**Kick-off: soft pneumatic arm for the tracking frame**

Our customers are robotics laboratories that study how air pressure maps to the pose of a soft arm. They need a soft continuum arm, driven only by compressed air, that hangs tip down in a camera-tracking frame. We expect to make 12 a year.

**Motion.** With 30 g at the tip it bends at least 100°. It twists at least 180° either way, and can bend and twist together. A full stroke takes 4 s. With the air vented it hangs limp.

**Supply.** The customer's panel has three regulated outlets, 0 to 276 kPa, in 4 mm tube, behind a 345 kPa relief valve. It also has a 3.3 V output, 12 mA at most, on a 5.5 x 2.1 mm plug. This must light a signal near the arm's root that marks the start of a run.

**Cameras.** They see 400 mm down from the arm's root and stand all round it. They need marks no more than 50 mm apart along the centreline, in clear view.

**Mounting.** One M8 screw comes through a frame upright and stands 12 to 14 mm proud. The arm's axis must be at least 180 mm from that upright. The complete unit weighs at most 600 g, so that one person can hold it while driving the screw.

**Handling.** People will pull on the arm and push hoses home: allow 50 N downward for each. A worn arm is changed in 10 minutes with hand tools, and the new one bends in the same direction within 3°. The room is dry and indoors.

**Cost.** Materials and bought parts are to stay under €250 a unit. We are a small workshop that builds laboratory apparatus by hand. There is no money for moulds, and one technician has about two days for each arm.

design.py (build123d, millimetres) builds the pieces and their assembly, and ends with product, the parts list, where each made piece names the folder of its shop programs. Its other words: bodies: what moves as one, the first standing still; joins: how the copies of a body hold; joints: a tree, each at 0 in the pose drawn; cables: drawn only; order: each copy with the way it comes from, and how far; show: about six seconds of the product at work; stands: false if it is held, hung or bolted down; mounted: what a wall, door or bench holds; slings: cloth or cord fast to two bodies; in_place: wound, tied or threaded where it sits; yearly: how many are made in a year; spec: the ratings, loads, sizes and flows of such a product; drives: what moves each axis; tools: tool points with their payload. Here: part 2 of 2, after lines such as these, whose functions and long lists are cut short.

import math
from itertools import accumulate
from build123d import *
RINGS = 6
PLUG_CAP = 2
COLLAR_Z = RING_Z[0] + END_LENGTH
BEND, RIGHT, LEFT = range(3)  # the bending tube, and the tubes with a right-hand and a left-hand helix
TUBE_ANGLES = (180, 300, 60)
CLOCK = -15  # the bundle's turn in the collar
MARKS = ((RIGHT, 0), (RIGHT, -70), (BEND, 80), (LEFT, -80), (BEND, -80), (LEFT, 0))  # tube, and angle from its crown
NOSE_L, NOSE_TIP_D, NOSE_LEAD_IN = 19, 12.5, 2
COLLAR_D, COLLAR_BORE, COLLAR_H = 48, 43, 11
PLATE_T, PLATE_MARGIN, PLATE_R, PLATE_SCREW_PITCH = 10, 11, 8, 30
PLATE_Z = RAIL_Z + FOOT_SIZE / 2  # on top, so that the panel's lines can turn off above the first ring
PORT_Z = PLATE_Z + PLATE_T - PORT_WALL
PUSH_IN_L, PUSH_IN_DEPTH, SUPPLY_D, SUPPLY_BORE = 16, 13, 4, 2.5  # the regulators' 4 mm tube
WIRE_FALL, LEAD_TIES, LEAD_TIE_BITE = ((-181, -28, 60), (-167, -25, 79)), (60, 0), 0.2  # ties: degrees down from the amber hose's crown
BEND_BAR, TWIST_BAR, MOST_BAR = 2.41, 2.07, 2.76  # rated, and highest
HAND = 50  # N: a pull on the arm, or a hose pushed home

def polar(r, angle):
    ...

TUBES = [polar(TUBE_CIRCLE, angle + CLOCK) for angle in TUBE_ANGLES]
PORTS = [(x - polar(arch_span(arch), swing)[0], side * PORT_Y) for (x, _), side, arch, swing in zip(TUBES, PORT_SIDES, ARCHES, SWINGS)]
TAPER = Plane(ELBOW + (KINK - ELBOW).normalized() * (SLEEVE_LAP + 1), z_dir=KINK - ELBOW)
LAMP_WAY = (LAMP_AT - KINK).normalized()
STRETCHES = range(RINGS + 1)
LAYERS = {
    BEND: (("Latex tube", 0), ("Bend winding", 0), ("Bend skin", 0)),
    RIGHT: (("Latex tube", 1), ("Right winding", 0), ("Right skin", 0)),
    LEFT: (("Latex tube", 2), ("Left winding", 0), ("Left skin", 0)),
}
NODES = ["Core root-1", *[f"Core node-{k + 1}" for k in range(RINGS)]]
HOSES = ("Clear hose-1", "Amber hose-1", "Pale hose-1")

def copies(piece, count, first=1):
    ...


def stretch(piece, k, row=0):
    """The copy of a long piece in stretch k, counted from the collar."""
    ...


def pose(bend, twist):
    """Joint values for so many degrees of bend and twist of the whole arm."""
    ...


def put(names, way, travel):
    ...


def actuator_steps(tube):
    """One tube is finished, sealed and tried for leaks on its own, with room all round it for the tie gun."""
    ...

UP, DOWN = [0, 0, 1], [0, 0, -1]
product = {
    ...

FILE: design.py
    "order": [
        {"put": ["Rail-1"]},
        put(["Bracket-1"], [1, 0, 0], 20),
        put(copies("Foot screw", 4), [1, 0, 0], 20),
        put(copies("Slot nut", 2), [-1, 0, 0], 70),
        put(["Port plate-1"], UP, 10),
        put(copies("Plate screw", 2), UP, 15),
        put([*copies("Reducer", 3), "Lamp socket-1"], DOWN, 30),
        put(copies("Port nut", 4), UP, 25),
        {"group": "arm", "steps": [
            {"put": ["Base insert-1"]},
            *[{"group": f"tube {tube + 1}", "steps": actuator_steps(tube)} for tube in LAYERS],
            # The insert is the jig in which the tubes come together, with the spine turned to the middle
            *[put([f"@tube {tube + 1}"], [*polar(1, CLOCK + TUBE_ANGLES[tube]), 0], 20) for tube in LAYERS],
            *[{"put": [copy], "in_place": "poured"} for k in STRETCHES for copy in (NODES[k], stretch("Core", k))],
            *[{"put": [stretch("Seam", k)], "in_place": "poured"} for k in STRETCHES],  # brushed on
            # The rings are sprung on from the side, through their gaps, with the vented tubes pinched flat
            put(copies("Marker ring", RINGS), [*polar(1, CLOCK), 0], COLLAR_D),
            *[put([f"Marker tape-{k * len(MARKS) + n + 1}" for k in range(RINGS)], [*polar(1, CLOCK + TUBE_ANGLES[tube] + angle), 0], 5) for n, (tube, angle) in enumerate(MARKS)],
            {"put": ["Lead sleeve-1"], "in_place": "threaded"}]},  # pushed into its notch from the side
        put(["@arm"], DOWN, 40),
        {"put": ["Lug tie-1"], "in_place": "tied"},
        # The lamp is soldered to its wires before the thick sleeve is slid down and shrunk
        {"group": "lamp", "steps": [{"put": ["Lamp-1"]}, put(["Resistor-1"], list(-LAMP_WAY), 5), {"put": ["Lamp sleeve-1"], "in_place": "threaded"}]},
        put(["@lamp"], list(TAPER.z_dir), 10),
        *[put([hose], UP, 20) for hose in HOSES],
        *[{"put": [tie], "in_place": "tied"} for tie in copies("Lead tie", len(LEAD_TIES))],
    ],
    "show": [
        {"light": True, "seconds": 0.3},
        {"move": pose(130, 0), "seconds": 1.8},
        {"move": pose(0, 216), "seconds": 1.8},
        {"move": pose(130, -216), "seconds": 2.4},
        {"move": pose(0, 0), "seconds": 1.5},
    ],
    "spec": {
        "grams": 540,
        "volts": 3.3,
        "loads": [{"on": "Base insert-1", "newtons": HAND, "way": DOWN, "at": [0, 0, COLLAR_Z]},
                  {"on": "Port plate-1", "newtons": HAND, "way": DOWN, "at": [*PORTS[LEFT], PLATE_Z + PLATE_T]}],
        # Each tube is a dead end: "out" is its plugged tip, and the air goes back the way it came, through its regulator
        "flows": [{"of": "air", "bar": MOST_BAR, "in": [*PORTS[tube], PORT_Z - PUSH_IN_L + SUPPLY_D], "out": [*TUBES[tube], PLUG_CAP + NOSE_L + 3], "bore": SUPPLY_BORE} for tube in LAYERS],
    },
}
